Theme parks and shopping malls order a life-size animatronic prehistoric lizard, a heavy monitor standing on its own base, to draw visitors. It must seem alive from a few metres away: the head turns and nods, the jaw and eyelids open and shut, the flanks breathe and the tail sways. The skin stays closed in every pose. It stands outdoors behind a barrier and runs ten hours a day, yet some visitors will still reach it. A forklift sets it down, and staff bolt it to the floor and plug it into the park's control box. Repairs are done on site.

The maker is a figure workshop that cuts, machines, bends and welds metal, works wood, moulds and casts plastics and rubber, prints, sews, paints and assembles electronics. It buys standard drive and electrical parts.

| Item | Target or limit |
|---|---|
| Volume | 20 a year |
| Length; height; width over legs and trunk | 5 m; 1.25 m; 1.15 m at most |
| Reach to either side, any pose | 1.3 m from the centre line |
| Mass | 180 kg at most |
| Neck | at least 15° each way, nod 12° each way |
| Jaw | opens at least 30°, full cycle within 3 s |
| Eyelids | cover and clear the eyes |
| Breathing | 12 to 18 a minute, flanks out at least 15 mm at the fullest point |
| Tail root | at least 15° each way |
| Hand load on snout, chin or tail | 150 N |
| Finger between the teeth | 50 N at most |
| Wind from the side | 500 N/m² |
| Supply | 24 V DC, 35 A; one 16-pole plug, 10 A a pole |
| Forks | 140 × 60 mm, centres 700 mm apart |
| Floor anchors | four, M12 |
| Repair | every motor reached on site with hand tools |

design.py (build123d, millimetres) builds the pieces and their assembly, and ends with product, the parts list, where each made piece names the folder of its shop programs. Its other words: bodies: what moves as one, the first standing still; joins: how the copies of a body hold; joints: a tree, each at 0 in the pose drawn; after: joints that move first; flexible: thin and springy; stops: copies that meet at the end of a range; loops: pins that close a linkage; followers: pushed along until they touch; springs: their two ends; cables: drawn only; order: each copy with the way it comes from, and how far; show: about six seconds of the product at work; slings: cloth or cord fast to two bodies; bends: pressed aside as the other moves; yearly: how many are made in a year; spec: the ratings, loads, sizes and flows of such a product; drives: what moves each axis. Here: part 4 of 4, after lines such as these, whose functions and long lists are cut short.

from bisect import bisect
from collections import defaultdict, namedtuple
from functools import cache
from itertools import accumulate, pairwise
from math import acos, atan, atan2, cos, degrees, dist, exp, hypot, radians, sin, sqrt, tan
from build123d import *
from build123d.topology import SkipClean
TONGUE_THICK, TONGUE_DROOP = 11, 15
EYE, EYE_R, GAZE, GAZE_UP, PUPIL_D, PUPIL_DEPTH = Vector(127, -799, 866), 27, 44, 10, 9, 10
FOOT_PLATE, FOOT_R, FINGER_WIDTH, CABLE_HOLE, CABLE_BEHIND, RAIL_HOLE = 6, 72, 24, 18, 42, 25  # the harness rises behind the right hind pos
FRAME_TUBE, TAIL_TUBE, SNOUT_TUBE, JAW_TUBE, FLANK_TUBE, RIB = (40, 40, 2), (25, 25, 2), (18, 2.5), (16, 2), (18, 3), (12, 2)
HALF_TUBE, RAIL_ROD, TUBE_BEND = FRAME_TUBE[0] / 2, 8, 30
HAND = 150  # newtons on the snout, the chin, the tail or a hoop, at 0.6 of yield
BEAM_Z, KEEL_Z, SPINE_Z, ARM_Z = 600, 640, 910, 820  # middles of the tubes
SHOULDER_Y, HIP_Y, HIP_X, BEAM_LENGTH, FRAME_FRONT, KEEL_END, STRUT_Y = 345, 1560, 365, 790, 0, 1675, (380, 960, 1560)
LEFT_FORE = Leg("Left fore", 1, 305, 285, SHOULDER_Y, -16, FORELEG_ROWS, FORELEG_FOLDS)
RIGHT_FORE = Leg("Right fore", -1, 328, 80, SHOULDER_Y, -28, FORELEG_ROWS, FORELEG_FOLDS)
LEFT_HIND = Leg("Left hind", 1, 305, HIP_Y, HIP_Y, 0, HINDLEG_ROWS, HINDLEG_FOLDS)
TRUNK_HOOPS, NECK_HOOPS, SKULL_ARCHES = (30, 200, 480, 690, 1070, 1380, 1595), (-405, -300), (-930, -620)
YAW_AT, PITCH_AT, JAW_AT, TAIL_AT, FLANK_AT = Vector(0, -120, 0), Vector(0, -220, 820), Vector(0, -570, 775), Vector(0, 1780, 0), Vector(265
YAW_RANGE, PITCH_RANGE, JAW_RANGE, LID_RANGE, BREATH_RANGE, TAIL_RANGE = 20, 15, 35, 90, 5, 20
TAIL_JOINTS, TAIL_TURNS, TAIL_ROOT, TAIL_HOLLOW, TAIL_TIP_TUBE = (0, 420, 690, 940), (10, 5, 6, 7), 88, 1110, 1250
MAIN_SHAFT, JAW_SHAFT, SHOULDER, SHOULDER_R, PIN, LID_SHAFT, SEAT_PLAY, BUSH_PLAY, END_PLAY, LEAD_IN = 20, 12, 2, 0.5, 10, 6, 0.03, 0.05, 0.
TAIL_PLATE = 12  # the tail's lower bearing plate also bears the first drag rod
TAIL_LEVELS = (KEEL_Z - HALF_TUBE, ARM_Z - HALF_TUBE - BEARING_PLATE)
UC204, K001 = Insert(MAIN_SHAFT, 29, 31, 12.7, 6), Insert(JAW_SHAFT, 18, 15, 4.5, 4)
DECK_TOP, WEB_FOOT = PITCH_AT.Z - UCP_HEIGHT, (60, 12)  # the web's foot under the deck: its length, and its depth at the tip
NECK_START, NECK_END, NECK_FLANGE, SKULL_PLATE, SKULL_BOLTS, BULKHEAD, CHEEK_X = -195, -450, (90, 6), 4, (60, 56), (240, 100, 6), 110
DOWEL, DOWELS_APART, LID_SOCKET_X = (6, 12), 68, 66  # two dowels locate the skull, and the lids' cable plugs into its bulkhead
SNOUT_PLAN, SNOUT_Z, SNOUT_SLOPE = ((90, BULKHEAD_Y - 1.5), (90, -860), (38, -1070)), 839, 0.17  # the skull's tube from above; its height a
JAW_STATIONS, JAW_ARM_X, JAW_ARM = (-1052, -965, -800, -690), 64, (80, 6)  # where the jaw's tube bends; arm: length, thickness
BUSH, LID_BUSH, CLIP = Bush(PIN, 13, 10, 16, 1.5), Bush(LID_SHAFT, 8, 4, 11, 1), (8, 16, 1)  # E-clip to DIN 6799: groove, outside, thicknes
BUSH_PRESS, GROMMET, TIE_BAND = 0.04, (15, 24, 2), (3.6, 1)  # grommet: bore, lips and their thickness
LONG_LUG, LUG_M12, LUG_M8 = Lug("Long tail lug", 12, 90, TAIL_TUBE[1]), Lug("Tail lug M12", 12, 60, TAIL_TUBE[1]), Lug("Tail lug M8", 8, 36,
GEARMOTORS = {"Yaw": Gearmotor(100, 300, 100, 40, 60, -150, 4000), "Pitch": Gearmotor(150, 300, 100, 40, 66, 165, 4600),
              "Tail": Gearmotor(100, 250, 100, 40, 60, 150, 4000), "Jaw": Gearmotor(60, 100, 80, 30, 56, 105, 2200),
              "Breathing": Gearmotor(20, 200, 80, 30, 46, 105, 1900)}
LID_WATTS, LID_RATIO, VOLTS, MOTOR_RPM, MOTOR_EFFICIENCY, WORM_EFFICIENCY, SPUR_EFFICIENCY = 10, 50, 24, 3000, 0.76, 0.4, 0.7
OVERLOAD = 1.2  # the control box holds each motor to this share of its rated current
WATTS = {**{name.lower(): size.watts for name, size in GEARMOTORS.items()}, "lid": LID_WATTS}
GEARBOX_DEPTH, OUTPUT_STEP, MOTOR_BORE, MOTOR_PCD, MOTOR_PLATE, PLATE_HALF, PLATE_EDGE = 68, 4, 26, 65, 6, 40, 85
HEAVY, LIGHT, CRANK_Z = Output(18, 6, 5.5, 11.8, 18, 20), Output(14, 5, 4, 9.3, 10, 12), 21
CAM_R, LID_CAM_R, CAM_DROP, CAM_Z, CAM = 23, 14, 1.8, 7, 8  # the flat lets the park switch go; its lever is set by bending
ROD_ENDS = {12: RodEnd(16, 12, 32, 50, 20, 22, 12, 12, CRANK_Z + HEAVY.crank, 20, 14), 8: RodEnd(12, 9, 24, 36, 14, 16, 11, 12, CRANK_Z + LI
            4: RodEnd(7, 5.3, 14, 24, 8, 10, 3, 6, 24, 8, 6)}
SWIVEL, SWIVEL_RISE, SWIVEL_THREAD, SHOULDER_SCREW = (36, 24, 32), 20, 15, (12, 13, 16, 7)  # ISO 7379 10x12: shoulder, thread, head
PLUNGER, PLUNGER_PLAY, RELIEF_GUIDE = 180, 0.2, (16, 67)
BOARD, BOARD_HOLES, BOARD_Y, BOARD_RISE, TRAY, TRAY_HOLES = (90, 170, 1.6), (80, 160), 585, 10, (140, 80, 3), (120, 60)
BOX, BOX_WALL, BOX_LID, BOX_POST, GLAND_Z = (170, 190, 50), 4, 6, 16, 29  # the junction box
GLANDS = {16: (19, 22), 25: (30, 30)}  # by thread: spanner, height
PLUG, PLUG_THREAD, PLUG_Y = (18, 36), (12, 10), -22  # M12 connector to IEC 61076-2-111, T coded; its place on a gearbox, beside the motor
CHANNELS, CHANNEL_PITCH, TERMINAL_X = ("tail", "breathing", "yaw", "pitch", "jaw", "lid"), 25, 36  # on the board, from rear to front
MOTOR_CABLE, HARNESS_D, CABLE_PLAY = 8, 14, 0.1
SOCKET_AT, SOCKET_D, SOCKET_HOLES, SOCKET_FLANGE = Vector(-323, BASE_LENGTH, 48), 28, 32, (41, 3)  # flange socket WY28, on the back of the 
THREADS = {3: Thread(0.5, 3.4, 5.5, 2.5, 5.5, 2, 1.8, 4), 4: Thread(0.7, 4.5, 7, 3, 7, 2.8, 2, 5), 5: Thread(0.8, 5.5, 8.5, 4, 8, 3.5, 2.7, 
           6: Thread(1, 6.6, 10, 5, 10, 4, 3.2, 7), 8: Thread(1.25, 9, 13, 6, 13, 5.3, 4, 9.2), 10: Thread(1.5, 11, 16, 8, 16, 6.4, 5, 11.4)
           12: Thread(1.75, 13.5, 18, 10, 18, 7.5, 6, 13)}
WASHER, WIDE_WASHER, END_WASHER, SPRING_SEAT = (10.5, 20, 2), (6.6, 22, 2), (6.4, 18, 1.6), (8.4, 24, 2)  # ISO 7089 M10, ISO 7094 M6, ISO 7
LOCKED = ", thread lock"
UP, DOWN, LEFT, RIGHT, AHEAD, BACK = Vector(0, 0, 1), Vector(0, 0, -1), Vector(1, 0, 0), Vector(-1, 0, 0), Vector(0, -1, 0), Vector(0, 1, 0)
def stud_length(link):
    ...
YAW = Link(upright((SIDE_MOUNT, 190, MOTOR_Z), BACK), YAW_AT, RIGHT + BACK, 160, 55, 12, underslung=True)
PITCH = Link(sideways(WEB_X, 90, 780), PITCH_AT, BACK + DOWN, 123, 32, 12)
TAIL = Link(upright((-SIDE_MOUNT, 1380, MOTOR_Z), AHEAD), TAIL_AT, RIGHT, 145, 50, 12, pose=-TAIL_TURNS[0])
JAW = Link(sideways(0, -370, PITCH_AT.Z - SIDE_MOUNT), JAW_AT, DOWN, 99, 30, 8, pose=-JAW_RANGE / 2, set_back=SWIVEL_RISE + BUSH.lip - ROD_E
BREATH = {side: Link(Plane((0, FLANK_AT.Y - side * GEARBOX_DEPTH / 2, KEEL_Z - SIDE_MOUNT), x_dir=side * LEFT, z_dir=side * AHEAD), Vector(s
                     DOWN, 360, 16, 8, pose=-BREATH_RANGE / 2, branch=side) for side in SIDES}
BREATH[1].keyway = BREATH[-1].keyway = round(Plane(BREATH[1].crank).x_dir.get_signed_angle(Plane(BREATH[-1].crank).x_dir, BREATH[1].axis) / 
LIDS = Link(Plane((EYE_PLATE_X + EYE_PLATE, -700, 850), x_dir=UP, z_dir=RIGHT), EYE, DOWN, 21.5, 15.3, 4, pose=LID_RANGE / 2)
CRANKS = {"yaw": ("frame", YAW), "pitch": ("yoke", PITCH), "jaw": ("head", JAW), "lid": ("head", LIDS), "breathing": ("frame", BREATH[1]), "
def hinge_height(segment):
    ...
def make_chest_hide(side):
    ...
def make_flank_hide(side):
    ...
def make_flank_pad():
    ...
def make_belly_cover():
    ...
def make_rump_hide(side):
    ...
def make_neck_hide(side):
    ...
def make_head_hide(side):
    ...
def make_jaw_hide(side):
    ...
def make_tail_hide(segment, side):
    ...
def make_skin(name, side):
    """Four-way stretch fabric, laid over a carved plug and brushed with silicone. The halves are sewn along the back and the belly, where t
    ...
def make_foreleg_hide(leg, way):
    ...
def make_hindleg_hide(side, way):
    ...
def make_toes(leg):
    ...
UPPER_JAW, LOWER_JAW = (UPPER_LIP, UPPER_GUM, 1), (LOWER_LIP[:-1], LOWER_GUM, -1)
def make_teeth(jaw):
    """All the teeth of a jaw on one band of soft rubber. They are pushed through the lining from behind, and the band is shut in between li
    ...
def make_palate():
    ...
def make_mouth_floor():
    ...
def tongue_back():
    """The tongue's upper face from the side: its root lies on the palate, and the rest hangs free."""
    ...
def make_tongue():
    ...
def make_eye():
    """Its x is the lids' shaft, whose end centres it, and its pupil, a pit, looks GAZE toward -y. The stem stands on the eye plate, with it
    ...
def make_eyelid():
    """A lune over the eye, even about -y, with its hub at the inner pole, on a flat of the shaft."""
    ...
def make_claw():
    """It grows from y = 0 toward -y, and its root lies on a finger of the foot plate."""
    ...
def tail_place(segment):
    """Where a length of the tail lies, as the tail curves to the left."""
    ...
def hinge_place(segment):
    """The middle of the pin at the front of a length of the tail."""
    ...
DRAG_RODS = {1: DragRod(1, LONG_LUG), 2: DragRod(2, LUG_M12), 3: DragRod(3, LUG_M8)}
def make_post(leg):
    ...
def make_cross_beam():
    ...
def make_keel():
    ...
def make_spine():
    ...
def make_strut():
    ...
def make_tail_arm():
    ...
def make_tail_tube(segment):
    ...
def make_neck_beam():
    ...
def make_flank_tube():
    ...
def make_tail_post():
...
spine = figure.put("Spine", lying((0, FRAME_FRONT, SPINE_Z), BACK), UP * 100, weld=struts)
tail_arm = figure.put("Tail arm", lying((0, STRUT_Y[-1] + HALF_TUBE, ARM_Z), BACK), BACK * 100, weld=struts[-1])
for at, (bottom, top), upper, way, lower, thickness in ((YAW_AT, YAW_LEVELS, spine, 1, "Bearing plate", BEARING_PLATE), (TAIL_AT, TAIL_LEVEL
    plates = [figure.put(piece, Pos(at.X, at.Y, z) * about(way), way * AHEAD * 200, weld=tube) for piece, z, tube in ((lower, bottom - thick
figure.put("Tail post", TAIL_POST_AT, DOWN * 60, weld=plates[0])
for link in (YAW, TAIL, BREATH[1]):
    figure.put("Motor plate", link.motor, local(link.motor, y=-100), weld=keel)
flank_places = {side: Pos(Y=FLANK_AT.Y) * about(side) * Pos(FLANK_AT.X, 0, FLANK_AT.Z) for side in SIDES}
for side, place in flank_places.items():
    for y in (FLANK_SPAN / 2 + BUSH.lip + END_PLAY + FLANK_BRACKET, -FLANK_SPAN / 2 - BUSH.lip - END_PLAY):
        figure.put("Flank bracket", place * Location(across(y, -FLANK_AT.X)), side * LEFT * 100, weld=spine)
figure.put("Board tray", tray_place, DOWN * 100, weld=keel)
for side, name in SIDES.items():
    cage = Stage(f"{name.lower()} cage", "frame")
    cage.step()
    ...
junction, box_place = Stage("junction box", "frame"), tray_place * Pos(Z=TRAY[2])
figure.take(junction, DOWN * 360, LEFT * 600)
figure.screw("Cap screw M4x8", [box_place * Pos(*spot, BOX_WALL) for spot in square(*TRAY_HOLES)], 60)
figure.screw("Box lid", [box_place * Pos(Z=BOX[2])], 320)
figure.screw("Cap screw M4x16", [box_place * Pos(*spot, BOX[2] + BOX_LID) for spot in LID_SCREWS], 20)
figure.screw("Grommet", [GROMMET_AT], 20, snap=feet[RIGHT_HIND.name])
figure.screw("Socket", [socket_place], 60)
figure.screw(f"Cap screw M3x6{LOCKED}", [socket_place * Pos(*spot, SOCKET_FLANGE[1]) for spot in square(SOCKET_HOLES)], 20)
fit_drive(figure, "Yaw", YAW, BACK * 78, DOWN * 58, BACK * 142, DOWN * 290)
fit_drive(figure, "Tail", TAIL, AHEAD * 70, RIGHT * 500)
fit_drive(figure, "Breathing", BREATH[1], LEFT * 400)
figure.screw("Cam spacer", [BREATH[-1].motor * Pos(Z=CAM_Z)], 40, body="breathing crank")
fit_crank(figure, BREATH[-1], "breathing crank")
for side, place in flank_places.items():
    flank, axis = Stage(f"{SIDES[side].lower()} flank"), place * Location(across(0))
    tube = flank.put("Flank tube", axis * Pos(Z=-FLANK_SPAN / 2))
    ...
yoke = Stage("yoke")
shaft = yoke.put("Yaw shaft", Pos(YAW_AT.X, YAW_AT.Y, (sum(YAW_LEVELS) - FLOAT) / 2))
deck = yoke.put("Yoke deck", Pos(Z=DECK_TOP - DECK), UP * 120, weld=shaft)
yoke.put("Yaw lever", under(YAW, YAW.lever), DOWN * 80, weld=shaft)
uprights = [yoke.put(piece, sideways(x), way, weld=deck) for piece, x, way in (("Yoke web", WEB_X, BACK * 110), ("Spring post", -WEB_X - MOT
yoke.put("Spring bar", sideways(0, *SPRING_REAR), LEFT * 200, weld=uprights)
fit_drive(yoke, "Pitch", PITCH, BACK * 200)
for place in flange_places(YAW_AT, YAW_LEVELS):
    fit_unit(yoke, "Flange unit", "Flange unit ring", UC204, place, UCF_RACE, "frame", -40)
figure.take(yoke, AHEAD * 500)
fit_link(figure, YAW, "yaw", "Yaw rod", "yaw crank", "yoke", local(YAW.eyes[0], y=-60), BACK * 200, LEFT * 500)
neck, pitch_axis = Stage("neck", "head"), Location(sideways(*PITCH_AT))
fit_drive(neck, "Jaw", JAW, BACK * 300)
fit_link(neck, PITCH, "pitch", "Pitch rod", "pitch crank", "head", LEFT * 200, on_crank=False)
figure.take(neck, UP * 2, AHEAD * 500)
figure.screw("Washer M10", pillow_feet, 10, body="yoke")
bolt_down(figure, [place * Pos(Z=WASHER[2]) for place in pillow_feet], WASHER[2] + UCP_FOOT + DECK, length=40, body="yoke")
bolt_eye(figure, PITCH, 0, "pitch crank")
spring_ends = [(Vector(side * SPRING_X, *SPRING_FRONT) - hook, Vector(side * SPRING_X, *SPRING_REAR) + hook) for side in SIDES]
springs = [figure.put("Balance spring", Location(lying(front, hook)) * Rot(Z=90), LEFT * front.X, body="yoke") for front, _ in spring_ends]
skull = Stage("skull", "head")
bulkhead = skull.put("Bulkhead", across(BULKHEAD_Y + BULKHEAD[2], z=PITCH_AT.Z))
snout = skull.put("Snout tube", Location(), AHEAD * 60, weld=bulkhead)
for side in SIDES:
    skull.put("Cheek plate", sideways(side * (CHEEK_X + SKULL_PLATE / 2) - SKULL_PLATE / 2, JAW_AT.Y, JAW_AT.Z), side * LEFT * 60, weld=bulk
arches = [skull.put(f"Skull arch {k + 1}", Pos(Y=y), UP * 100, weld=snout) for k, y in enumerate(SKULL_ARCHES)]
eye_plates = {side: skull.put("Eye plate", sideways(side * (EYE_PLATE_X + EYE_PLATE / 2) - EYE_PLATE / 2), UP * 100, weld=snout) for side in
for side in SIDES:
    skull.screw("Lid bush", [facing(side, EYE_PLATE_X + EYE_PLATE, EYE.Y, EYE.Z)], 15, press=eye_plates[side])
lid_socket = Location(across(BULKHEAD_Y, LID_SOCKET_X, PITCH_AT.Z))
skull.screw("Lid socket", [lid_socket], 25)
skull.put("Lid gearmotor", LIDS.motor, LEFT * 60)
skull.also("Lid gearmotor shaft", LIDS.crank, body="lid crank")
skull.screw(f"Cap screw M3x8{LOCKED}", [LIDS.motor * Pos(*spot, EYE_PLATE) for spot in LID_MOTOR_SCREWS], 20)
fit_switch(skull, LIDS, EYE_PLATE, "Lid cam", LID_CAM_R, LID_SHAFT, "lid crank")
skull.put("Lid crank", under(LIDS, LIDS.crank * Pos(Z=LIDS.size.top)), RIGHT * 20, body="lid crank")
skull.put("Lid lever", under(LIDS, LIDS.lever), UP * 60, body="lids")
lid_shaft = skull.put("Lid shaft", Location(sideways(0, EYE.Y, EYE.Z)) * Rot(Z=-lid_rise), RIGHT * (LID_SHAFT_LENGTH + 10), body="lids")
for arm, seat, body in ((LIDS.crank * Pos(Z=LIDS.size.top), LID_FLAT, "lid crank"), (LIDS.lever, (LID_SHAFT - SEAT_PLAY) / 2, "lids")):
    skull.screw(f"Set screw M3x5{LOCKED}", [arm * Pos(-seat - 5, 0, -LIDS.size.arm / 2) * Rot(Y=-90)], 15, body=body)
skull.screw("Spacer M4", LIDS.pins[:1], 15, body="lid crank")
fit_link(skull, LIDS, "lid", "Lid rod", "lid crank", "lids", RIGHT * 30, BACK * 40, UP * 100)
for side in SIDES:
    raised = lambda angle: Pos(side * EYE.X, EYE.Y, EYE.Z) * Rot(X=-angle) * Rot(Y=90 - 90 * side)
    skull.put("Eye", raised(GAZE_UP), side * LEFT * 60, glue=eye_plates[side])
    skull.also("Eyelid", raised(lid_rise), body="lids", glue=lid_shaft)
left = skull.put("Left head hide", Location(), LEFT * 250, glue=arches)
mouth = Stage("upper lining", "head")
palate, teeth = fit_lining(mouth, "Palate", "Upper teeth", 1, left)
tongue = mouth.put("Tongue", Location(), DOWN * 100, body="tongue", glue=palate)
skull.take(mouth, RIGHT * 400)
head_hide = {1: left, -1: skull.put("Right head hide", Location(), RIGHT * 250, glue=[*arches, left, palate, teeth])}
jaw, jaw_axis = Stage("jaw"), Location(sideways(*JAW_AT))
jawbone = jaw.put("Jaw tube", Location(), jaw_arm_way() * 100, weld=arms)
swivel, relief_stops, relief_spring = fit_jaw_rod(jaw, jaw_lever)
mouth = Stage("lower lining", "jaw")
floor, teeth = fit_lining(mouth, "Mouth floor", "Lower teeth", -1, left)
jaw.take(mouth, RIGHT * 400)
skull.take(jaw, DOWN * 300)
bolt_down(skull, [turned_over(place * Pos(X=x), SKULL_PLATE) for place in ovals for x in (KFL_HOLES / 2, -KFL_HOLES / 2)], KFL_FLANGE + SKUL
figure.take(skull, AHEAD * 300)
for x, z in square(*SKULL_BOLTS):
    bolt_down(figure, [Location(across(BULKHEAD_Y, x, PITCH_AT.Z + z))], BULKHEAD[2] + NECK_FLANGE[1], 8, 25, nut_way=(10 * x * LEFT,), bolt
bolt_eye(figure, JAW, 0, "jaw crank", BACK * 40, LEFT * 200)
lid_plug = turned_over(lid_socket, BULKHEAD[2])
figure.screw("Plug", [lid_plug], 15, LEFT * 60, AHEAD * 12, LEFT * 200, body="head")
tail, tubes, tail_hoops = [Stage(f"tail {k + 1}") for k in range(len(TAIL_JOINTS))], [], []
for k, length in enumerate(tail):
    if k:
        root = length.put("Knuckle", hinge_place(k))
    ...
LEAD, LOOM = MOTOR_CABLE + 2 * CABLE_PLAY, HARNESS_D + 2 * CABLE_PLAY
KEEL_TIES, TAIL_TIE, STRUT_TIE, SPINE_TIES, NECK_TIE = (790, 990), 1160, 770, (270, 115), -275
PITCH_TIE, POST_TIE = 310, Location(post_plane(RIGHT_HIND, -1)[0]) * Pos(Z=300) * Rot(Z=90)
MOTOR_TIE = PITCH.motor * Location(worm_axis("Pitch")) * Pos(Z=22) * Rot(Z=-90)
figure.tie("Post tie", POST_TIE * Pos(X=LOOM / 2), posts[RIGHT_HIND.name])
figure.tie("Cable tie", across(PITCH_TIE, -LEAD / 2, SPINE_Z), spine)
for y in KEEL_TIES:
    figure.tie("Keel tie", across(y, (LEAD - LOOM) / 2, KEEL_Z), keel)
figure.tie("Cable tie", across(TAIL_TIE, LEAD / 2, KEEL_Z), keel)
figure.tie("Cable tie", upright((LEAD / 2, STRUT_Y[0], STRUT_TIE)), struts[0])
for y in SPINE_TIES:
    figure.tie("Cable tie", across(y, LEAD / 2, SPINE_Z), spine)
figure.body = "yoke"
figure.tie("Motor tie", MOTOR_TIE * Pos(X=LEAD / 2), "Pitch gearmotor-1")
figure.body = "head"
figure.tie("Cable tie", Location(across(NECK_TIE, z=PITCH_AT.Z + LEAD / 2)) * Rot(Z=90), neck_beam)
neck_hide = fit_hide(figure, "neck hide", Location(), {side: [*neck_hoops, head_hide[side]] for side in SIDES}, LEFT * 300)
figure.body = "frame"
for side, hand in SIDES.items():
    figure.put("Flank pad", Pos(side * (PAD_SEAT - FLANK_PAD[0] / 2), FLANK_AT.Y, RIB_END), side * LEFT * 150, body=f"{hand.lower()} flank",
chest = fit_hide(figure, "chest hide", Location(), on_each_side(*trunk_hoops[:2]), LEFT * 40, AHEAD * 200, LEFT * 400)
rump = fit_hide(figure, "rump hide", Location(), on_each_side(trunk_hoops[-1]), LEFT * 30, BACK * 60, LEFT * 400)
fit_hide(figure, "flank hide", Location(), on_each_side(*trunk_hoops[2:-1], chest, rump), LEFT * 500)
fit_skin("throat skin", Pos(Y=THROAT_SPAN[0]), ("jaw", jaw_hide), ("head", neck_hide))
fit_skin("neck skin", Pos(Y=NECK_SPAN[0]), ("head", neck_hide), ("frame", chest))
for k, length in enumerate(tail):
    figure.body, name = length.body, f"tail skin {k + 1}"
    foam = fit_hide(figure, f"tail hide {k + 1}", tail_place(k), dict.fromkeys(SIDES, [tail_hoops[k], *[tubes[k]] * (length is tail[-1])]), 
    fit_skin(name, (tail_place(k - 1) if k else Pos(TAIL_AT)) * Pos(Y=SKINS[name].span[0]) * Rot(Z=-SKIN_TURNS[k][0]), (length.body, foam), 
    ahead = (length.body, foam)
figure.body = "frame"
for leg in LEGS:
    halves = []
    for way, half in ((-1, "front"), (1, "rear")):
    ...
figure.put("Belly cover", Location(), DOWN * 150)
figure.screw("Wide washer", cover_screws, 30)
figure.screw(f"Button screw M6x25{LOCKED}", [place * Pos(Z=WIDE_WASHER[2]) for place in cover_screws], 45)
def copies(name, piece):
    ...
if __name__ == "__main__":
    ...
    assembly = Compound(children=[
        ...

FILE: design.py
        *copies("Foot plate", make_foot_plate()),  # Foot plate
        *copies("Left fore post", make_post(LEFT_FORE)),  # Left fore post
        *copies("Right fore post", make_post(RIGHT_FORE)),  # Right fore post
        *copies("Hind post", make_post(LEFT_HIND)),  # Hind post
        *copies("Cross beam", make_cross_beam()),  # Cross beam
        *copies("Keel", make_keel()),  # Keel
        *copies("Strut", make_strut()),  # Strut
        *copies("Spine", make_spine()),  # Spine
        *copies("Tail arm", make_tail_arm()),  # Tail arm
        *copies("Bearing plate", make_bearing_plate()),  # Bearing plate
        *copies("Tail bearing plate", make_bearing_plate(TAIL_PLATE)),  # Tail bearing plate
        *copies("Motor plate", make_motor_plate()),  # Motor plate
        *copies("Flank bracket", make_flank_bracket()),  # Flank bracket
        *copies("Board tray", make_board_tray()),  # Board tray
        *copies("Junction board", make_junction_board()),  # Junction board
        *copies("Trunk hoop 1", make_trunk_hoop(0)),  # Trunk hoop 1
        *copies("Trunk hoop 2", make_trunk_hoop(1)),  # Trunk hoop 2
        *copies("Trunk hoop 3", make_trunk_hoop(2)),  # Trunk hoop 3
        *copies("Trunk hoop 4", make_trunk_hoop(3)),  # Trunk hoop 4
        *copies("Trunk hoop 5", make_trunk_hoop(4)),  # Trunk hoop 5
        *copies("Trunk hoop 6", make_trunk_hoop(5)),  # Trunk hoop 6
        *copies("Trunk hoop 7", make_trunk_hoop(6)),  # Trunk hoop 7
        *copies("Left back stringer", make_stringer("back", 1)),  # Left back stringer
        *copies("Right back stringer", make_stringer("back", -1)),  # Right back stringer
        *copies("Left loin stringer", make_stringer("loin", 1)),  # Left loin stringer
        *copies("Right loin stringer", make_stringer("loin", -1)),  # Right loin stringer
        *copies("Left belly stringer", make_stringer("belly", 1)),  # Left belly stringer
        *copies("Right belly stringer", make_stringer("belly", -1)),  # Right belly stringer
        *copies("Flank tube", make_flank_tube()),  # Flank tube
        *copies("Flank lever", make_flank_lever()),  # Flank lever
        *copies("Flank rib", make_flank_rib()),  # Flank rib
        *copies("Flank rail", make_flank_rail()),  # Flank rail
        *copies("Flank pin", make_pin(FLANK_PIN_GRIP)),  # Flank pin
        *copies("Yaw shaft", make_shaft(YAW_SHAFT)),  # Yaw shaft
        *copies("Yoke deck", make_yoke_deck()),  # Yoke deck
        *copies("Yaw lever", make_yaw_lever()),  # Yaw lever
        *copies("Yoke web", make_yoke_web()),  # Yoke web
        *copies("Spring post", make_spring_post()),  # Spring post
        *copies("Spring bar", make_spring_bar()),  # Spring bar
        *copies("Balance spring", make_balance_spring()),  # Balance spring
        *copies("Pitch shaft", make_shaft(PITCH_SHAFT)),  # Pitch shaft
        *copies("Neck beam", make_neck_beam()),  # Neck beam
        *copies("Spring horn", make_spring_horn()),  # Spring horn
        *copies("Pitch lever", make_pitch_lever()),  # Pitch lever
        *copies("Neck flange", make_neck_flange()),  # Neck flange
        *copies("Neck hoop 1", make_neck_hoop(0)),  # Neck hoop 1
        *copies("Neck hoop 2", make_neck_hoop(1)),  # Neck hoop 2

        *copies("Bulkhead", make_bulkhead()),  # Bulkhead
        *copies("Snout tube", make_snout_tube()),  # Snout tube
        *copies("Cheek plate", make_cheek_plate()),  # Cheek plate
        *copies("Eye plate", make_eye_plate()),  # Eye plate
        *copies("Lid shaft", make_lid_shaft()),  # Lid shaft
        *copies("Eye", make_eye()),  # Eye
        *copies("Eyelid", make_eyelid()),  # Eyelid
        *copies("Skull arch 1", make_skull_arch(0)),  # Skull arch 1
        *copies("Skull arch 2", make_skull_arch(1)),  # Skull arch 2
        *copies("Jaw shaft", make_shaft(HINGE_SHAFT)),  # Jaw shaft
        *copies("Jaw lever", make_jaw_lever()),  # Jaw lever
        *copies("Jaw arm", make_jaw_arm()),  # Jaw arm
        *copies("Jaw tube", make_jaw_tube()),  # Jaw tube
        *copies("Tail shaft", make_shaft(TAIL_SHAFT)),  # Tail shaft
        *copies("Tail lever", make_tail_lever()),  # Tail lever
        *copies("Knuckle", make_knuckle()),  # Knuckle
        *copies("Tail post", make_tail_post()),  # Tail post
        *copies("Long tail lug", make_tail_lug(LONG_LUG)),  # Long tail lug
        *copies("Tail lug M12", make_tail_lug(LUG_M12)),  # Tail lug M12
        *copies("Tail lug M8", make_tail_lug(LUG_M8)),  # Tail lug M8
        *copies("Clevis web", make_clevis_web()),  # Clevis web
        *copies("Clevis ear", make_clevis_ear()),  # Clevis ear
        *copies("Tail pin", make_pin(TAIL_PIN_GRIP)),  # Tail pin
        *copies("Tail tube 1", make_tail_tube(0)),  # Tail tube 1
        *copies("Tail tube 2", make_tail_tube(1)),  # Tail tube 2
        *copies("Tail tube 3", make_tail_tube(2)),  # Tail tube 3
        *copies("Tail tube 4", make_tail_tube(3)),  # Tail tube 4
        *copies("Tail hoop 1", make_tail_hoop(0)),  # Tail hoop 1
        *copies("Tail hoop 2", make_tail_hoop(1)),  # Tail hoop 2
        *copies("Tail hoop 3", make_tail_hoop(2)),  # Tail hoop 3
        *copies("Tail hoop 4", make_tail_hoop(3)),  # Tail hoop 4
        *copies("Crank 55", make_crank(YAW)),  # Crank 55
        *copies("Crank 50", make_crank(TAIL)),  # Crank 50
        *copies("Crank 32", make_crank(PITCH)),  # Crank 32
        *copies("Crank 30", make_crank(JAW)),  # Crank 30
        *copies("Crank 16", make_crank(BREATH[1])),  # Crank 16
        *copies("Lid crank", make_lid_arm(LIDS.throw)),  # Lid crank
        *copies("Lid lever", make_lid_arm(LIDS.arm)),  # Lid lever
        *copies("Park cam 18", make_park_cam(CAM_R, HEAVY.d)),  # Park cam 18
        *copies("Park cam 14", make_park_cam(CAM_R, LIGHT.d)),  # Park cam 14
        *copies("Lid cam", make_park_cam(LID_CAM_R, LID_SHAFT)),  # Lid cam
        *copies("Spacer M12", make_spacer(12)),  # Spacer M12
        *copies("Spacer M8", make_spacer(8)),  # Spacer M8
        *copies("Spacer M4", make_spacer(4)),  # Spacer M4
        *copies("Collar 18", make_collar(HEAVY)),  # Collar 18
        *copies("Collar 14", make_collar(LIGHT)),  # Collar 14
        *copies("Cam spacer", make_cam_spacer()),  # Cam spacer
        *copies("Swivel", make_swivel()),  # Swivel
        *copies("Spring guide", make_spring_guide()),  # Spring guide
        *copies("Relief spring", make_relief_spring()),  # Relief spring
        *copies("Left head hide", make_head_hide(1)),  # Left head hide
        *copies("Right head hide", make_head_hide(-1)),  # Right head hide
        *copies("Left jaw hide", make_jaw_hide(1)),  # Left jaw hide
        *copies("Right jaw hide", make_jaw_hide(-1)),  # Right jaw hide
        *copies("Left neck hide", make_neck_hide(1)),  # Left neck hide
        *copies("Right neck hide", make_neck_hide(-1)),  # Right neck hide
        *copies("Left chest hide", make_chest_hide(1)),  # Left chest hide
        *copies("Right chest hide", make_chest_hide(-1)),  # Right chest hide
        *copies("Flank pad", make_flank_pad()),  # Flank pad
        *copies("Left flank hide", make_flank_hide(1)),  # Left flank hide
        *copies("Right flank hide", make_flank_hide(-1)),  # Right flank hide
        *copies("Belly cover", make_belly_cover()),  # Belly cover
        *copies("Left rump hide", make_rump_hide(1)),  # Left rump hide
        *copies("Right rump hide", make_rump_hide(-1)),  # Right rump hide
        *copies("Left tail hide 1", make_tail_hide(0, 1)),  # Left tail hide 1
        *copies("Right tail hide 1", make_tail_hide(0, -1)),  # Right tail hide 1
        *copies("Left tail hide 2", make_tail_hide(1, 1)),  # Left tail hide 2
        *copies("Right tail hide 2", make_tail_hide(1, -1)),  # Right tail hide 2
        *copies("Left tail hide 3", make_tail_hide(2, 1)),  # Left tail hide 3
        *copies("Right tail hide 3", make_tail_hide(2, -1)),  # Right tail hide 3
        *copies("Left tail hide 4", make_tail_hide(3, 1)),  # Left tail hide 4
        *copies("Right tail hide 4", make_tail_hide(3, -1)),  # Right tail hide 4
        *copies("Left foreleg front hide", make_foreleg_hide(LEFT_FORE, -1)),  # Left foreleg front hide
        *copies("Left foreleg rear hide", make_foreleg_hide(LEFT_FORE, 1)),  # Left foreleg rear hide
        *copies("Left hindleg front hide", make_hindleg_hide(1, -1)),  # Left hindleg front hide
        *copies("Left hindleg rear hide", make_hindleg_hide(1, 1)),  # Left hindleg rear hide
        *copies("Left fore toes", make_toes(LEFT_FORE)),  # Left fore toes
        *copies("Hind toes", make_toes(LEFT_HIND)),  # Hind toes
        *copies("Right foreleg front hide", make_foreleg_hide(RIGHT_FORE, -1)),  # Right foreleg front hide
        *copies("Right foreleg rear hide", make_foreleg_hide(RIGHT_FORE, 1)),  # Right foreleg rear hide
        *copies("Right hindleg front hide", make_hindleg_hide(-1, -1)),  # Right hindleg front hide
        *copies("Right hindleg rear hide", make_hindleg_hide(-1, 1)),  # Right hindleg rear hide
        *copies("Right fore toes", make_toes(RIGHT_FORE)),  # Right fore toes
        *copies("Left throat skin", make_skin("throat skin", 1)),  # Left throat skin
        *copies("Right throat skin", make_skin("throat skin", -1)),  # Right throat skin
        *copies("Left neck skin", make_skin("neck skin", 1)),  # Left neck skin
        *copies("Right neck skin", make_skin("neck skin", -1)),  # Right neck skin
        *copies("Left tail skin 1", make_skin("tail skin 1", 1)),  # Left tail skin 1
        *copies("Right tail skin 1", make_skin("tail skin 1", -1)),  # Right tail skin 1
        *copies("Left tail skin 2", make_skin("tail skin 2", 1)),  # Left tail skin 2
        *copies("Right tail skin 2", make_skin("tail skin 2", -1)),  # Right tail skin 2
        *copies("Left tail skin 3", make_skin("tail skin 3", 1)),  # Left tail skin 3
        *copies("Right tail skin 3", make_skin("tail skin 3", -1)),  # Right tail skin 3
        *copies("Left tail skin 4", make_skin("tail skin 4", 1)),  # Left tail skin 4
        *copies("Right tail skin 4", make_skin("tail skin 4", -1)),  # Right tail skin 4
        *copies("Claw", make_claw()),  # Claw
        *copies("Palate", make_palate()),  # Palate
        *copies("Mouth floor", make_mouth_floor()),  # Mouth floor
        *copies("Tongue", make_tongue()),  # Tongue
        *copies("Upper teeth", make_teeth(UPPER_JAW)),  # Upper teeth
        *copies("Lower teeth", make_teeth(LOWER_JAW)),  # Lower teeth
        *copies("Yaw gearmotor", make_gearmotor("Yaw", HEAVY)),  # Yaw gearmotor
        *copies("Yaw gearmotor shaft", make_output_shaft("Yaw", HEAVY)),  # Yaw gearmotor shaft
        *copies("Pitch gearmotor", make_gearmotor("Pitch", HEAVY)),  # Pitch gearmotor
        *copies("Pitch gearmotor shaft", make_output_shaft("Pitch", HEAVY)),  # Pitch gearmotor shaft
        *copies("Tail gearmotor", make_gearmotor("Tail", HEAVY)),  # Tail gearmotor
        *copies("Tail gearmotor shaft", make_output_shaft("Tail", HEAVY)),  # Tail gearmotor shaft
        *copies("Jaw gearmotor", make_gearmotor("Jaw", LIGHT)),  # Jaw gearmotor
        *copies("Jaw gearmotor shaft", make_output_shaft("Jaw", LIGHT)),  # Jaw gearmotor shaft
        *copies("Breathing gearmotor", make_gearmotor("Breathing", LIGHT)),  # Breathing gearmotor
        *copies("Breathing gearmotor shaft", make_output_shaft("Breathing", LIGHT)),  # Breathing gearmotor shaft
        *copies("Lid gearmotor", make_lid_gearmotor()),  # Lid gearmotor
        *copies("Lid gearmotor shaft", make_lid_output()),  # Lid gearmotor shaft
        *copies("Key 6", make_key(HEAVY)),  # Key 6
        *copies("Key 5", make_key(LIGHT)),  # Key 5
        *copies("Park switch", make_park_switch()),  # Park switch
        *copies("Park switch lever", make_switch_lever()),  # Park switch lever
        *copies("Socket", make_socket()),  # Socket
        *copies("Lid socket", make_lid_socket()),  # Lid socket
        *copies("Plug", make_plug()),  # Plug
        *copies("Junction box", make_junction_box()),  # Junction box
        *copies("Box lid", make_box_lid()),  # Box lid
        *copies("Gland M16", make_gland(16, MOTOR_CABLE)),  # Gland M16
        *copies("Gland M25", make_gland(25, HARNESS_D)),  # Gland M25
        *copies("Flange unit", make_flange_unit()),  # Flange unit
        *copies("Flange unit ring", make_inner_ring(UC204)),  # Flange unit ring
        *copies("Pillow block", make_pillow_block()),  # Pillow block
        *copies("Pillow block ring", make_inner_ring(UC204)),  # Pillow block ring
        *copies("Oval unit", make_oval_unit()),  # Oval unit
        *copies("Oval unit ring", make_inner_ring(K001)),  # Oval unit ring
        *copies("Bush", make_bush(BUSH)),  # Bush
        *copies("Lid bush", make_bush(LID_BUSH)),  # Lid bush
        *copies("Grommet", make_grommet()),  # Grommet
        *copies("Post tie", make_cable_tie(FRAME_TUBE[0] + LOOM, FRAME_TUBE[1], 4)),  # Post tie
        *copies("Motor tie", make_cable_tie(GEARMOTORS["Pitch"].can + LEAD, GEARMOTORS["Pitch"].can, 10)),  # Motor tie
        *copies("Keel tie", make_cable_tie(FRAME_TUBE[0] + LEAD + LOOM, FRAME_TUBE[1], 4)),  # Keel tie
        *copies("Cable tie", make_cable_tie(FRAME_TUBE[0] + LEAD, FRAME_TUBE[1], 4)),  # Cable tie
        *copies("E-clip", make_e_clip()),  # E-clip
        *copies("Yaw rod", make_stud(YAW)),  # Yaw rod
        *copies("Pitch rod", make_stud(PITCH)),  # Pitch rod
        *copies("Tail rod", make_stud(TAIL)),  # Tail rod
        *copies("Drag rod 1", make_stud(DRAG_RODS[1])),  # Drag rod 1
        *copies("Drag rod 2", make_stud(DRAG_RODS[2])),  # Drag rod 2
        *copies("Drag rod 3", make_stud(DRAG_RODS[3])),  # Drag rod 3
        *copies("Breathing rod", make_stud(BREATH[1])),  # Breathing rod
        *copies("Lid rod", make_stud(LIDS)),  # Lid rod
        *copies("Rod end M12", make_rod_end(12)),  # Rod end M12
        *copies("Rod end ball M12", make_rod_end_ball(12)),  # Rod end ball M12
        *copies("Thin nut M12", make_nut(12, lock=False)),  # Thin nut M12
        *copies("Rod end M8", make_rod_end(8)),  # Rod end M8
        *copies("Rod end ball M8", make_rod_end_ball(8)),  # Rod end ball M8
        *copies("Thin nut M8", make_nut(8, lock=False)),  # Thin nut M8
        *copies("Rod end M4", make_rod_end(4)),  # Rod end M4
        *copies("Rod end ball M4", make_rod_end_ball(4)),  # Rod end ball M4
        *copies("Thin nut M4", make_nut(4, lock=False)),  # Thin nut M4
        *copies("Cap screw M12x40, thread lock", make_cap_screw(12, 40)),  # Cap screw M12x40, thread lock
        *copies("Cap screw M8x180", make_cap_screw(8, PLUNGER)),  # Cap screw M8x180
        *copies("Cap screw M8x35, thread lock", make_cap_screw(8, 35)),  # Cap screw M8x35, thread lock
        *copies("Shoulder screw, thread lock", make_shoulder_screw()),  # Shoulder screw, thread lock
        *copies("Button screw M6x25, thread lock", make_button_screw(25)),  # Button screw M6x25, thread lock
        *copies("Button screw M6x16, thread lock", make_button_screw(16)),  # Button screw M6x16, thread lock
        *copies("Cap screw M4x16", make_cap_screw(4, 16)),  # Cap screw M4x16
        *copies("Cap screw M4x8", make_cap_screw(4, 8)),  # Cap screw M4x8
        *copies("Cap screw M3x8", make_cap_screw(3, 8)),  # Cap screw M3x8
        *copies("Cap screw M6x20", make_cap_screw(6, 20)),  # Cap screw M6x20
        *copies("Cap screw M6x16, thread lock", make_cap_screw(6, 16)),  # Cap screw M6x16, thread lock
        *copies("Cap screw M4x16, thread lock", make_cap_screw(4, 16)),  # Cap screw M4x16, thread lock
        *copies("Cap screw M3x16, thread lock", make_cap_screw(3, 16)),  # Cap screw M3x16, thread lock
        *copies("Cap screw M3x14, thread lock", make_cap_screw(3, 14)),  # Cap screw M3x14, thread lock
        *copies("Cap screw M3x8, thread lock", make_cap_screw(3, 8)),  # Cap screw M3x8, thread lock
        *copies("Cap screw M3x6, thread lock", make_cap_screw(3, 6)),  # Cap screw M3x6, thread lock
        *copies("Bolt M10x35", make_hex_bolt(10, 35)),  # Bolt M10x35
        *copies("Bolt M8x25", make_hex_bolt(8, 25)),  # Bolt M8x25
        *copies("Bolt M10x40", make_hex_bolt(10, 40)),  # Bolt M10x40
        *copies("Lock nut M10", make_nut(10, lock=True)),  # Lock nut M10
        *copies("Lock nut M8", make_nut(8, lock=True)),  # Lock nut M8
        *copies("Lock nut M6", make_nut(6, lock=True)),  # Lock nut M6
        *copies("Set screw M6x6, thread lock", make_set_screw(6, 6)),  # Set screw M6x6, thread lock
        *copies("Set screw M4x8, thread lock", make_set_screw(4, 8)),  # Set screw M4x8, thread lock
        *copies("Set screw M4x4, thread lock", make_set_screw(4, 4)),  # Set screw M4x4, thread lock
        *copies("Set screw M3x5, thread lock", make_set_screw(3, 5)),  # Set screw M3x5, thread lock
        *copies("Washer M10", ring(*WASHER)),  # Washer M10
        *copies("Wide washer", ring(*WIDE_WASHER)),  # Wide washer
        *copies("End washer", ring(*END_WASHER)),  # End washer
        *copies("Spring seat", ring(*SPRING_SEAT)),  # Spring seat
        *copies("Dowel", make_dowel()),  # Dowel
    ])


def made(material, finish, *names):
    return {name: {"folder": name.lower().replace(" ", "_"), "material": material, "finish": finish} for name in names}


def named(*words):
    """The pieces whose names hold one of these words."""
    return [name for name in PLACES if any(word in name for word in words)]


def tapped(d, start, way, depth, pitch=None, male=False):
    return {"male": male, "d": d, "pitch": pitch or THREADS[d].pitch, "from": listed(start), "to": listed(Vector(start) + way * depth)}


def unit(name, fixed, moving, grams, threads=(), inner_threads=(), finish="grey paint"):
    """The fixed and the moving part of a bought unit."""
    return {fixed: {"bought": name, "finish": finish, "grams": grams, "threads": list(threads)},
            moving: {"bought": name, "finish": "steel", "material": "steel C45", "threads": list(inner_threads)}}


def bearing_unit(name, housing, size, grams):
    screw = tapped(size.screw, Vector(size.outside / 2, 0, ring_screw_z(size)), RIGHT, (size.outside - size.bore) / 2)
    return unit(name, housing, f"{housing} ring", grams, inner_threads=[screw])


def gearmotor_unit(name):
    size, output, socket = GEARMOTORS[name], CRANKS[name.lower()][1].output, motor_socket(name)
    threads = [*(tapped(6, Vector(spot), DOWN, 12) for spot in MOTOR_SCREWS), tapped(PLUG_THREAD[0], socket.origin, socket.z_dir, PLUG_THREAD[1], 1, male=True)]
    centres = [tapped(6, (end * Pos(Z=output_length(output))).position, local(end, z=-1), END_THREAD) for end in shaft_ends(name)]
    return unit(f"worm gear motor {VOLTS} V {size.watts} W {size.ratio}:1, size {size.centres}, IP65", f"{name} gearmotor", f"{name} gearmotor shaft", size.grams, threads, centres)


def hinge(name, on, moves, at, axis, *span, **words):
    return {"name": name, "type": "hinge", "on": on, "moves": moves, "at": listed(at), "axis": listed(axis), **({"range": list(span)} if span else {}), **words}


def drive(joint, motor):
    """Torque and speed at the joint in mid stroke, where the crank has the least advantage."""
    link = CRANKS[motor.lower()][1]
    ratio, efficiency = (GEARMOTORS[motor].ratio, WORM_EFFICIENCY) if motor in GEARMOTORS else (LID_RATIO, SPUR_EFFICIENCY)
    speed = 6 * MOTOR_RPM / ratio * link.throw / link.arm
    rated = WATTS[motor.lower()] * efficiency / radians(speed)
    return {"joint": joint, "by": [f"{motor} gearmotor-1", f"{motor} gearmotor shaft-1"], "rated": round(rated, 1), "peak": round(OVERLOAD * rated, 1), "speed": round(speed)}


def cable(d, *runs):
    return {"d": d, "finish": "black rubber", "through": [[body, listed(point)] for body, points in runs for point in points]}


def from_board(way, y):
    """From a plug on the board, out through its gland."""
    return [(box_place * Pos(way * x, y, z)).position for x, z in ((TERMINAL_X, BOARD_RISE + 10), (TERMINAL_X + 28, GLAND_Z), (BOX[0] / 2, GLAND_Z), (BOX[0] / 2 + 20, GLAND_Z), (BOX[0] / 2 + 36, GLAND_Z))]


def into_plug(place):
    return [(place * Pos(Z=PLUG[1] + run)).position for run in (14, 0)]


def into_motor(name):
    return into_plug(CRANKS[name.lower()][1].motor * Location(motor_socket(name)))


def switch_lead(name, link):
    """From the park switch round the edge of its plate to the motor's terminals."""
    if link is LIDS:
        way = [(0, 34, 8), (5, 42, 8), (20, 44, 8), (30, 38, 0), (29, 24, -18), (22, 13, -32), (14.3, 8.3, -36)]
    else:
        size = GEARMOTORS[name.title()]
        side, box = size.length / abs(size.length), size.box / 2
        way = [(0, 43, 11), (5 * side, 52, 11), (20 * side, 56, 12), (box * side, 54, 13), ((box + 20) * side, size.centres + 6, 10),
               ((box + 26) * side, size.centres, (size.can - GEARBOX_DEPTH) / 2)]
    return [(link.motor * Pos(point)).position for point in way]


BESIDE, LOOM_X, ON_BEAM = HALF_TUBE + LEAD / 2, -HALF_TUBE - LOOM / 2, PITCH_AT.Z + HALF_TUBE + LEAD / 2


def tied(point, way):
    """A cable runs straight through a tie."""
    return [Vector(point) + way * step for step in (-10, 0, 10)]


def up_strut(name, lane):
    """Round the junction box, and up the front strut."""
    y = BOARD_Y - channel_y(name)
    return [(146, y - 3, 600), (158, y - 14, 640), (125, y - 42, 686), (52, 418 + 2 * lane, 712 - lane / 2), *tied((BESIDE, STRUT_Y[0] + lane, STRUT_TIE), UP)]


def along_spine(lane):
    """From the strut along the spine, clear of the hoops' spokes."""
    z = SPINE_Z + lane
    return [(BESIDE + 2, 368 + lane, 850 + lane), (BESIDE + 2, 330, z - 12), *tied((BESIDE, SPINE_TIES[0], z), AHEAD), (BESIDE + 12, TRUNK_HOOPS[1], z),
            *tied((BESIDE, SPINE_TIES[1], z), AHEAD), (BESIDE + 14, TRUNK_HOOPS[0], z + 6)]


def over_neck_joints(side):
    """Over the yaw axis, and in a slack bow down to the neck beam."""
    return [("frame", [(side * 8, YAW_AT.Y, 945)]), ("yoke", [(side * 34, -180, 940), (side * 30, -204, 890), (side * 12, -228, 856)]), ("head", tied((side * LEAD / 2, NECK_TIE, ON_BEAM), AHEAD))]


# The cables' ways
HARNESS = [SOCKET_AT + AHEAD * 20, (-326, 1700, 40), (-330, 1655, 24), (-330, 1615, 36), (GROMMET_AT * Pos(Z=-14)).position, GROMMET_AT.position, (-330, 1601, 130), (-331, 1590, 290),
           *tied((POST_TIE * Pos(X=-LOOM_X)).position, local(POST_TIE, z=1)), (-338, 1590, 470), (-305, 1582, 535), (-255, 1562, 562), (-207, 1530, 570), (-205, 1450, 605), (-198, 1300, 625),
           (-135, 1150, 640), (-48, 1065, 640), *(p for y in KEEL_TIES[::-1] for p in tied((LOOM_X, y, KEEL_Z), AHEAD)), (-52, 725, 640), (-135, 705, 636), (-188, 655, 614), (-170, 598, 594),
           *from_board(-1, 0)[::-1]]
MOTOR_CABLES = {
    "lid": [("frame", [*up_strut("lid", -9), *along_spine(-5), (26, -50, 932)]), *over_neck_joints(1), ("head", [(10, -325, 848), (46, -358, 842), *into_plug(lid_plug)])],
    "jaw": [("frame", [*up_strut("jaw", 0), *along_spine(5), (24, -25, 945), (-2, -70, 950)]), *over_neck_joints(-1),
            ("head", [(-9, -325, 848), (-40, -358, 846), (-76, -350, 802), (-82, -318, 745), (-82, -280, 712), (-60, -254, 697), *into_motor("Jaw")])],
    "pitch": [("frame", [*up_strut("pitch", 9), (28, 408, 825), (5, 432, 856), (-34, 408, 884), (-30, 355, 906), *tied((-BESIDE, PITCH_TIE, SPINE_Z), AHEAD), (-50, 255, 892)]),
              ("yoke", [(-62, 150, 877), (-62, 105, 874), (-62, 82, 848), (-58, 108, 821), *tied((MOTOR_TIE * Pos(X=(GEARMOTORS["Pitch"].can + LEAD) / 2)).position, BACK),
                        (-57, 205, 812), (-54, 232, 786), (-34, 222, 762), *into_motor("Pitch")])],
    "yaw": [("frame", [(150, 590, 582), (168, 545, 568), (176, 450, 560), (178, 345, 562), (178, 230, 600), (168, 135, 628), (156, 84, 628), (136, 68, 612), *into_motor("Yaw")])],
    "breathing": [("frame", [(150, 632, 582), (166, 690, 570), (168, 790, 582), (172, 850, 560), (145, 878, 518), *into_motor("Breathing")])],
    "tail": [("frame", [(146, 660, 596), (150, 696, 624), (112, 724, 644), (56, 738, 644), *(p for y in KEEL_TIES for p in tied((BESIDE, y, KEEL_Z), BACK)), (BESIDE + 12, TRUNK_HOOPS[4], KEEL_Z),
                        *tied((BESIDE, TAIL_TIE, KEEL_Z), BACK), (30, 1200, 622), (18, 1222, 576), (-30, 1230, 556), (-95, 1232, 562), (-124, 1250, 594), *into_motor("Tail")])]}
LID_LEAD = [*((lid_socket * Pos(Z=run)).position for run in (8, 24)), (68, -540, 858), (100, -620, 878), (123, -655, 862), (128, -683.5, 850)]
WELDED = [name for name in PLACES if any(join[2] == "weld" and name in (join[0].rsplit("-", 1)[0], join[1].rsplit("-", 1)[0]) for join in JOINS)]
HARD_WORKED = named(" shaft", " hoop", " arch", " stringer", "Flank rib", "Flank tube", "Spring bar", "Snout tube", "Jaw tube", "Tail tube", "Tail lever", "Yoke deck", "Yoke web",
                    "Keel", "Motor plate", "Knuckle", LONG_LUG.name)
STANDARDS = {"Cap screw": "ISO4762", "Button screw": "ISO7380", "Bolt": "ISO4017", "Set screw": "ISO4026", "Lock nut": "ISO7040", "Thin nut": "ISO4035", "Washer": "ISO7089"}
HANDLED = {snout: Vector(0, *listed(on_snout(SNOUT_PLAN[-1][1]))[1:]), jawbone: Vector(0, *listed(jaw_keel(JAW_STATIONS[0]))[1:]),
           tubes[-1]: (tail_place(3) * Pos(0, TAIL_TIP_TUBE, hinge_height(3))).position}
HIDE_COLOUR = "#a8672f plastic"

product = {
    "name": "Animatronic prehistoric lizard",
    "yearly": 20,
    "pieces": {
        **made("mild steel S235", "black paint", *WELDED),
        **made("structural steel S355", "black paint", *(name for name in WELDED if name in HARD_WORKED)),
        **made("structural steel S355", "zinc steel", *named("Crank")),
        **made("mild steel S235", "zinc steel", *named("Lid crank", "Lid lever", " cam", "Spacer", "Collar", "Cam spacer")),
        **made("stainless steel 304", "stainless steel", "Flank pin", "Lid shaft"),
        **made("stainless steel 420", "stainless steel", "Tail pin"),

        **made("spring steel", "zinc steel", "Balance spring", "Relief spring"),
        **made("brass C360", "brass", "Swivel"),
        **made("acetal (POM)", "white plastic", "Spring guide"),
        **made("FR4", "green", "Junction board"),
        **made("foam", HIDE_COLOUR, *named(" hide", " toes", " cover")),
        **made("foam", "light grey plastic", "Flank pad"),
        **made("foam", "#b8504c plastic", "Palate", "Mouth floor", "Tongue"),
        **made("fabric", HIDE_COLOUR, *named(" skin")),
        **made("rubber EPDM", "#eadfc4 plastic", "Upper teeth", "Lower teeth"),
        **made("rubber EPDM", "#33291f plastic", "Claw"),
        **made("resin", "#e8c468 plastic", "Eye"),
        **made("resin", HIDE_COLOUR, "Eyelid"),
        **{name: {"bought": name.replace(kind, standard).removesuffix(LOCKED)} for kind, standard in STANDARDS.items() for name in named(kind)},
        **{f"{name.title()} rod": {"bought": f"ROD M{link.bolt}x{stud_length(link)}"} for name, (_, link) in CRANKS.items() if link is not JAW},
        **{f"Drag rod {k}": {"bought": f"ROD M{link.bolt}x{stud_length(link)}"} for k, link in DRAG_RODS.items()},
        **{piece: words for name in GEARMOTORS for piece, words in gearmotor_unit(name).items()},
        **unit(f"spur gear motor 37 mm {VOLTS} V {LID_WATTS} W {LID_RATIO}:1", "Lid gearmotor", "Lid gearmotor shaft", 200,
               [tapped(3, Vector(spot), DOWN, 6.5) for spot in LID_MOTOR_SCREWS], finish="steel"),
        **bearing_unit("flange bearing unit UCF204", "Flange unit", UC204, 600),
        **bearing_unit("pillow block bearing unit UCP204", "Pillow block", UC204, 650),
        **bearing_unit("flange bearing unit KFL001", "Oval unit", K001, 80),
        **{piece: words for bolt, grams in ((12, 115), (8, 46), (4, 11)) for piece, words in unit(
            f"rod end bearing DIN ISO 12240-4 M{bolt}", f"Rod end M{bolt}", f"Rod end ball M{bolt}", grams,
            [tapped(bolt, LEFT * ROD_ENDS[bolt].reach, RIGHT, ROD_ENDS[bolt].depth)], finish="zinc steel").items()},
        "Park switch": {"bought": "sealed V3 microswitch with lever, 24 V 5 A", "finish": "black plastic", "grams": 8},
        "Park switch lever": {"bought": "sealed V3 microswitch with lever, 24 V 5 A", "finish": "steel", "material": "stainless spring steel 301", "flexible": True},
        **{f"Key {size.key}": {"bought": f"parallel key DIN 6885 B {size.key}x{size.key}x{size.key_length}", "finish": "steel", "material": "steel C45"} for size in (HEAVY, LIGHT)},
        f"Shoulder screw{LOCKED}": {"bought": f"shoulder screw ISO 7379 {PIN}x{SHOULDER_SCREW[0]}", "finish": "blackened steel", "material": "alloy steel 42CrMo4",
                                    "threads": [tapped(JAW.bolt, Vector(), DOWN, SHOULDER_SCREW[1], male=True)]},
        "Wide washer": {"bought": "extra large washer 6.6x22x2", "finish": "zinc steel", "material": "mild steel S235"},
        "End washer": {"bought": "large washer 6.4x18x1.6", "finish": "zinc steel", "material": "mild steel S235"},
        "Spring seat": {"bought": "large washer 8.4x24x2", "finish": "zinc steel", "material": "mild steel S235"},
        "Bush": {"bought": "flanged plain bush 10x13x10", "finish": "bronze", "material": "sintered bronze"},
        "Lid bush": {"bought": "flanged plain bush 6x8x4", "finish": "brass", "material": "brass C360"},
        "Grommet": {"bought": f"grommet {GROMMET[0]}x{CABLE_HOLE}x{FOOT_PLATE}", "finish": "black rubber", "material": "rubber EPDM"},
        **{name: {"bought": f"cable tie {TIE_BAND[0]} mm, UV proof", "finish": "black plastic", "material": "PA6", "flexible": True} for name in named(" tie")},
        "Dowel": {"bought": f"ISO2338 {DOWEL[0]}x{DOWEL[1]}"},
        "E-clip": {"bought": f"DIN6799 {CLIP[0]}"},
        "Junction box": {"bought": "junction box 190x170x56, IP66, with threaded entries", "finish": "light grey plastic", "material": "PC V0", "grams": 330,
                         "threads": [*(tapped(3, Vector(*spot, BOARD_RISE), DOWN, 8) for spot in square(*BOARD_HOLES)), *(tapped(4, Vector(*spot, BOX[2]), DOWN, 12) for spot in LID_SCREWS),
                                     *(tapped(thread, seat.origin, -seat.z_dir, BOX_WALL, 1.5) for thread, seat in GLAND_SEATS)]},
        "Box lid": {"bought": "clear lid with foamed-in gasket, for the junction box", "finish": "clear", "material": "PC V0", "grams": 140},
        **{f"Gland M{thread}": {"bought": f"cable gland M{thread}x1.5, IP68", "finish": "black plastic", "material": "PA6", "threads": [tapped(thread, Vector(), DOWN, 8, 1.5, male=True)]} for thread in GLANDS},
        "Plug": {"bought": "M12 cable plug, T coded, 4 poles, 12 A, IP67", "finish": "black plastic", "grams": 20, "threads": [tapped(PLUG_THREAD[0], Vector(), UP, PLUG_THREAD[1] + 2, 1)]},
        "Lid socket": {"bought": "M12 panel connector, T coded, 4 poles, 12 A, IP67", "finish": "zinc", "grams": 18,
                       "threads": [tapped(PLUG_THREAD[0], Vector(), DOWN, BULKHEAD[2] + PLUG_THREAD[1], 1, male=True)]},
        "Socket": {"bought": "flange socket WY28, 16 poles, 24 V 10 A, IP67", "finish": "zinc", "grams": 70},
    },
    "bodies": dict(BODIES),
    "joins": JOINS,
    "joints": [
        hinge("neck yaw", "frame", "yoke", YAW_AT + UP * DECK_TOP, UP, -YAW_RANGE, YAW_RANGE),
        hinge("neck pitch", "yoke", "head", PITCH_AT, RIGHT, -PITCH_RANGE, PITCH_RANGE),
        hinge("jaw", "head", "jaw", JAW_AT, LEFT, 0, JAW_RANGE),
        hinge("tongue", "head", "tongue", tongue_back()[0] @ 0.3, LEFT, 0, TONGUE_DROOP, flexes=tongue),
        hinge("eyelids", "head", "lids", (0, EYE.Y, EYE.Z), LEFT, 0, LID_RANGE),
        hinge("breathing", "frame", "left flank", flank_places[1].position, AHEAD, 0, BREATH_RANGE),
        hinge("right flank", "frame", "right flank", flank_places[-1].position, BACK),
        hinge("tail yaw", "frame", "tail 1", TAIL_AT + UP * sum(TAIL_LEVELS) / 2, UP, TAIL_TURNS[0] - TAIL_RANGE, TAIL_TURNS[0] + TAIL_RANGE),
        *(hinge(f"tail hinge {k}", f"tail {k}", f"tail {k + 1}", hinge_place(k).position, UP) for k in range(1, len(tail))),
        *(hinge(f"{name} crank", on, f"{name} crank", link.motor.position, link.axis) for name, (on, link) in CRANKS.items()),
        *(hinge(rod, crank, rod, link.eyes[0].position, link.axis) for link, rod, crank, _, _ in LINKS),
        {"name": "jaw relief", "type": "slide", "on": "jaw rod", "moves": "jaw swivel", "at": listed(JAW.eyes[1].position), "axis": listed(local(JAW.eyes[1], x=1)),
         "range": [0, round(RELIEF_TRAVEL, 2)], "after": {"jaw": JAW_RANGE}},
    ],
    "loops": [{"between": [rod, moved], "at": listed(link.eyes[1].position), "axis": listed(link.axis)} for link, _, _, rod, moved in LINKS],
    "stops": [{"joint": "jaw relief", "at": at, "between": [swivel, stop]} for at, stop in zip((0, round(RELIEF_TRAVEL, 2)), relief_stops)],
    "followers": [{"joint": "tongue", "between": [tongue, floor], "toward": 1}],
    "drives": [drive("neck yaw", "Yaw"), drive("neck pitch", "Pitch"), drive("jaw", "Jaw"), drive("eyelids", "Lid"), drive("breathing", "Breathing"), drive("tail yaw", "Tail")],
    "springs": [*({"copy": copy, "from": ["head", listed(front)], "to": ["yoke", listed(rear)]} for copy, (front, rear) in zip(springs, spring_ends)),
                {"copy": relief_spring, "from": ["jaw rod", listed((JAW.eyes[0] * Pos(X=RELIEF_SEAT)).position)], "to": ["jaw swivel", listed((JAW.eyes[1] * Pos(X=SWIVEL[0] / 2)).position)]}],
    "bends": CAM_LEVERS,
    "slings": SLINGS,
    # Supply: 24 V DC, 24 A rated and 29 A at most, from the control box beside the figure. It holds the mains side and its earth, a fuse for
    # each core, the infrared sensor's input, the stop button with its contactor, and a driver for each channel, which starts its motor softly,
    # holds it to OVERLOAD, and cuts it off if it stays there or the crank doesn't come home. The harness brings four 24 V cores, six switched
    # returns (1.5 mm2, 10 A each) and six park signals from the socket, through the base's tubes and the right hind leg, to the junction box.
    # From there a four-core cable (1.5 mm2) runs to a sealed 12 A plug on each gearmotor, the lids' on the skull's bulkhead. Rated, peak, fuse:
    # pitch 8.2, 9.9, 10 A; yaw and tail 5.5, 6.6, 7.5 A; jaw 3.3, 3.9, 5 A; breathing 1.1, 1.3, 2 A; lids 0.55, 0.66, 0.75 A (self-resetting).
    # Two cores of each go on to the park switch. There are no brakes or encoders: the worms hold the pose, and the friction of their spur gears the light lids.
    "cables": [cable(HARNESS_D, ("frame", HARNESS)), *(cable(MOTOR_CABLE, ("frame", from_board(1, channel_y(name))), *way) for name, way in MOTOR_CABLES.items()),
               cable(5, ("head", LID_LEAD)), *(cable(3, (on, switch_lead(name, link))) for name, (on, link) in CRANKS.items())],
    "order": figure.steps,
    "show": [{"move": {"neck yaw": 15, "neck pitch": 10, "tail yaw": 25, "breathing": 4.5}, "seconds": 1.5},
             {"move": {"jaw": 33, "jaw relief": 0}, "seconds": 1},
             {"move": {"neck yaw": -15, "neck pitch": -5, "tail yaw": -8, "breathing": 0.5}, "seconds": 2},
             {"move": {"jaw": 0, "jaw relief": 0, "eyelids": 89}, "seconds": 1},
             {"move": {"neck yaw": 0, "neck pitch": 0, "eyelids": 0, "tail yaw": 0}, "seconds": 1}],
    "spec": {"use": "outdoor", "volts": VOLTS, "watts": round(sum(WATTS.values()) / MOTOR_EFFICIENCY),
             "loads": [{"on": copy, "newtons": HAND, "at": listed(at), "way": listed(DOWN)} for copy, at in HANDLED.items()],
             "grams": 140000},
}
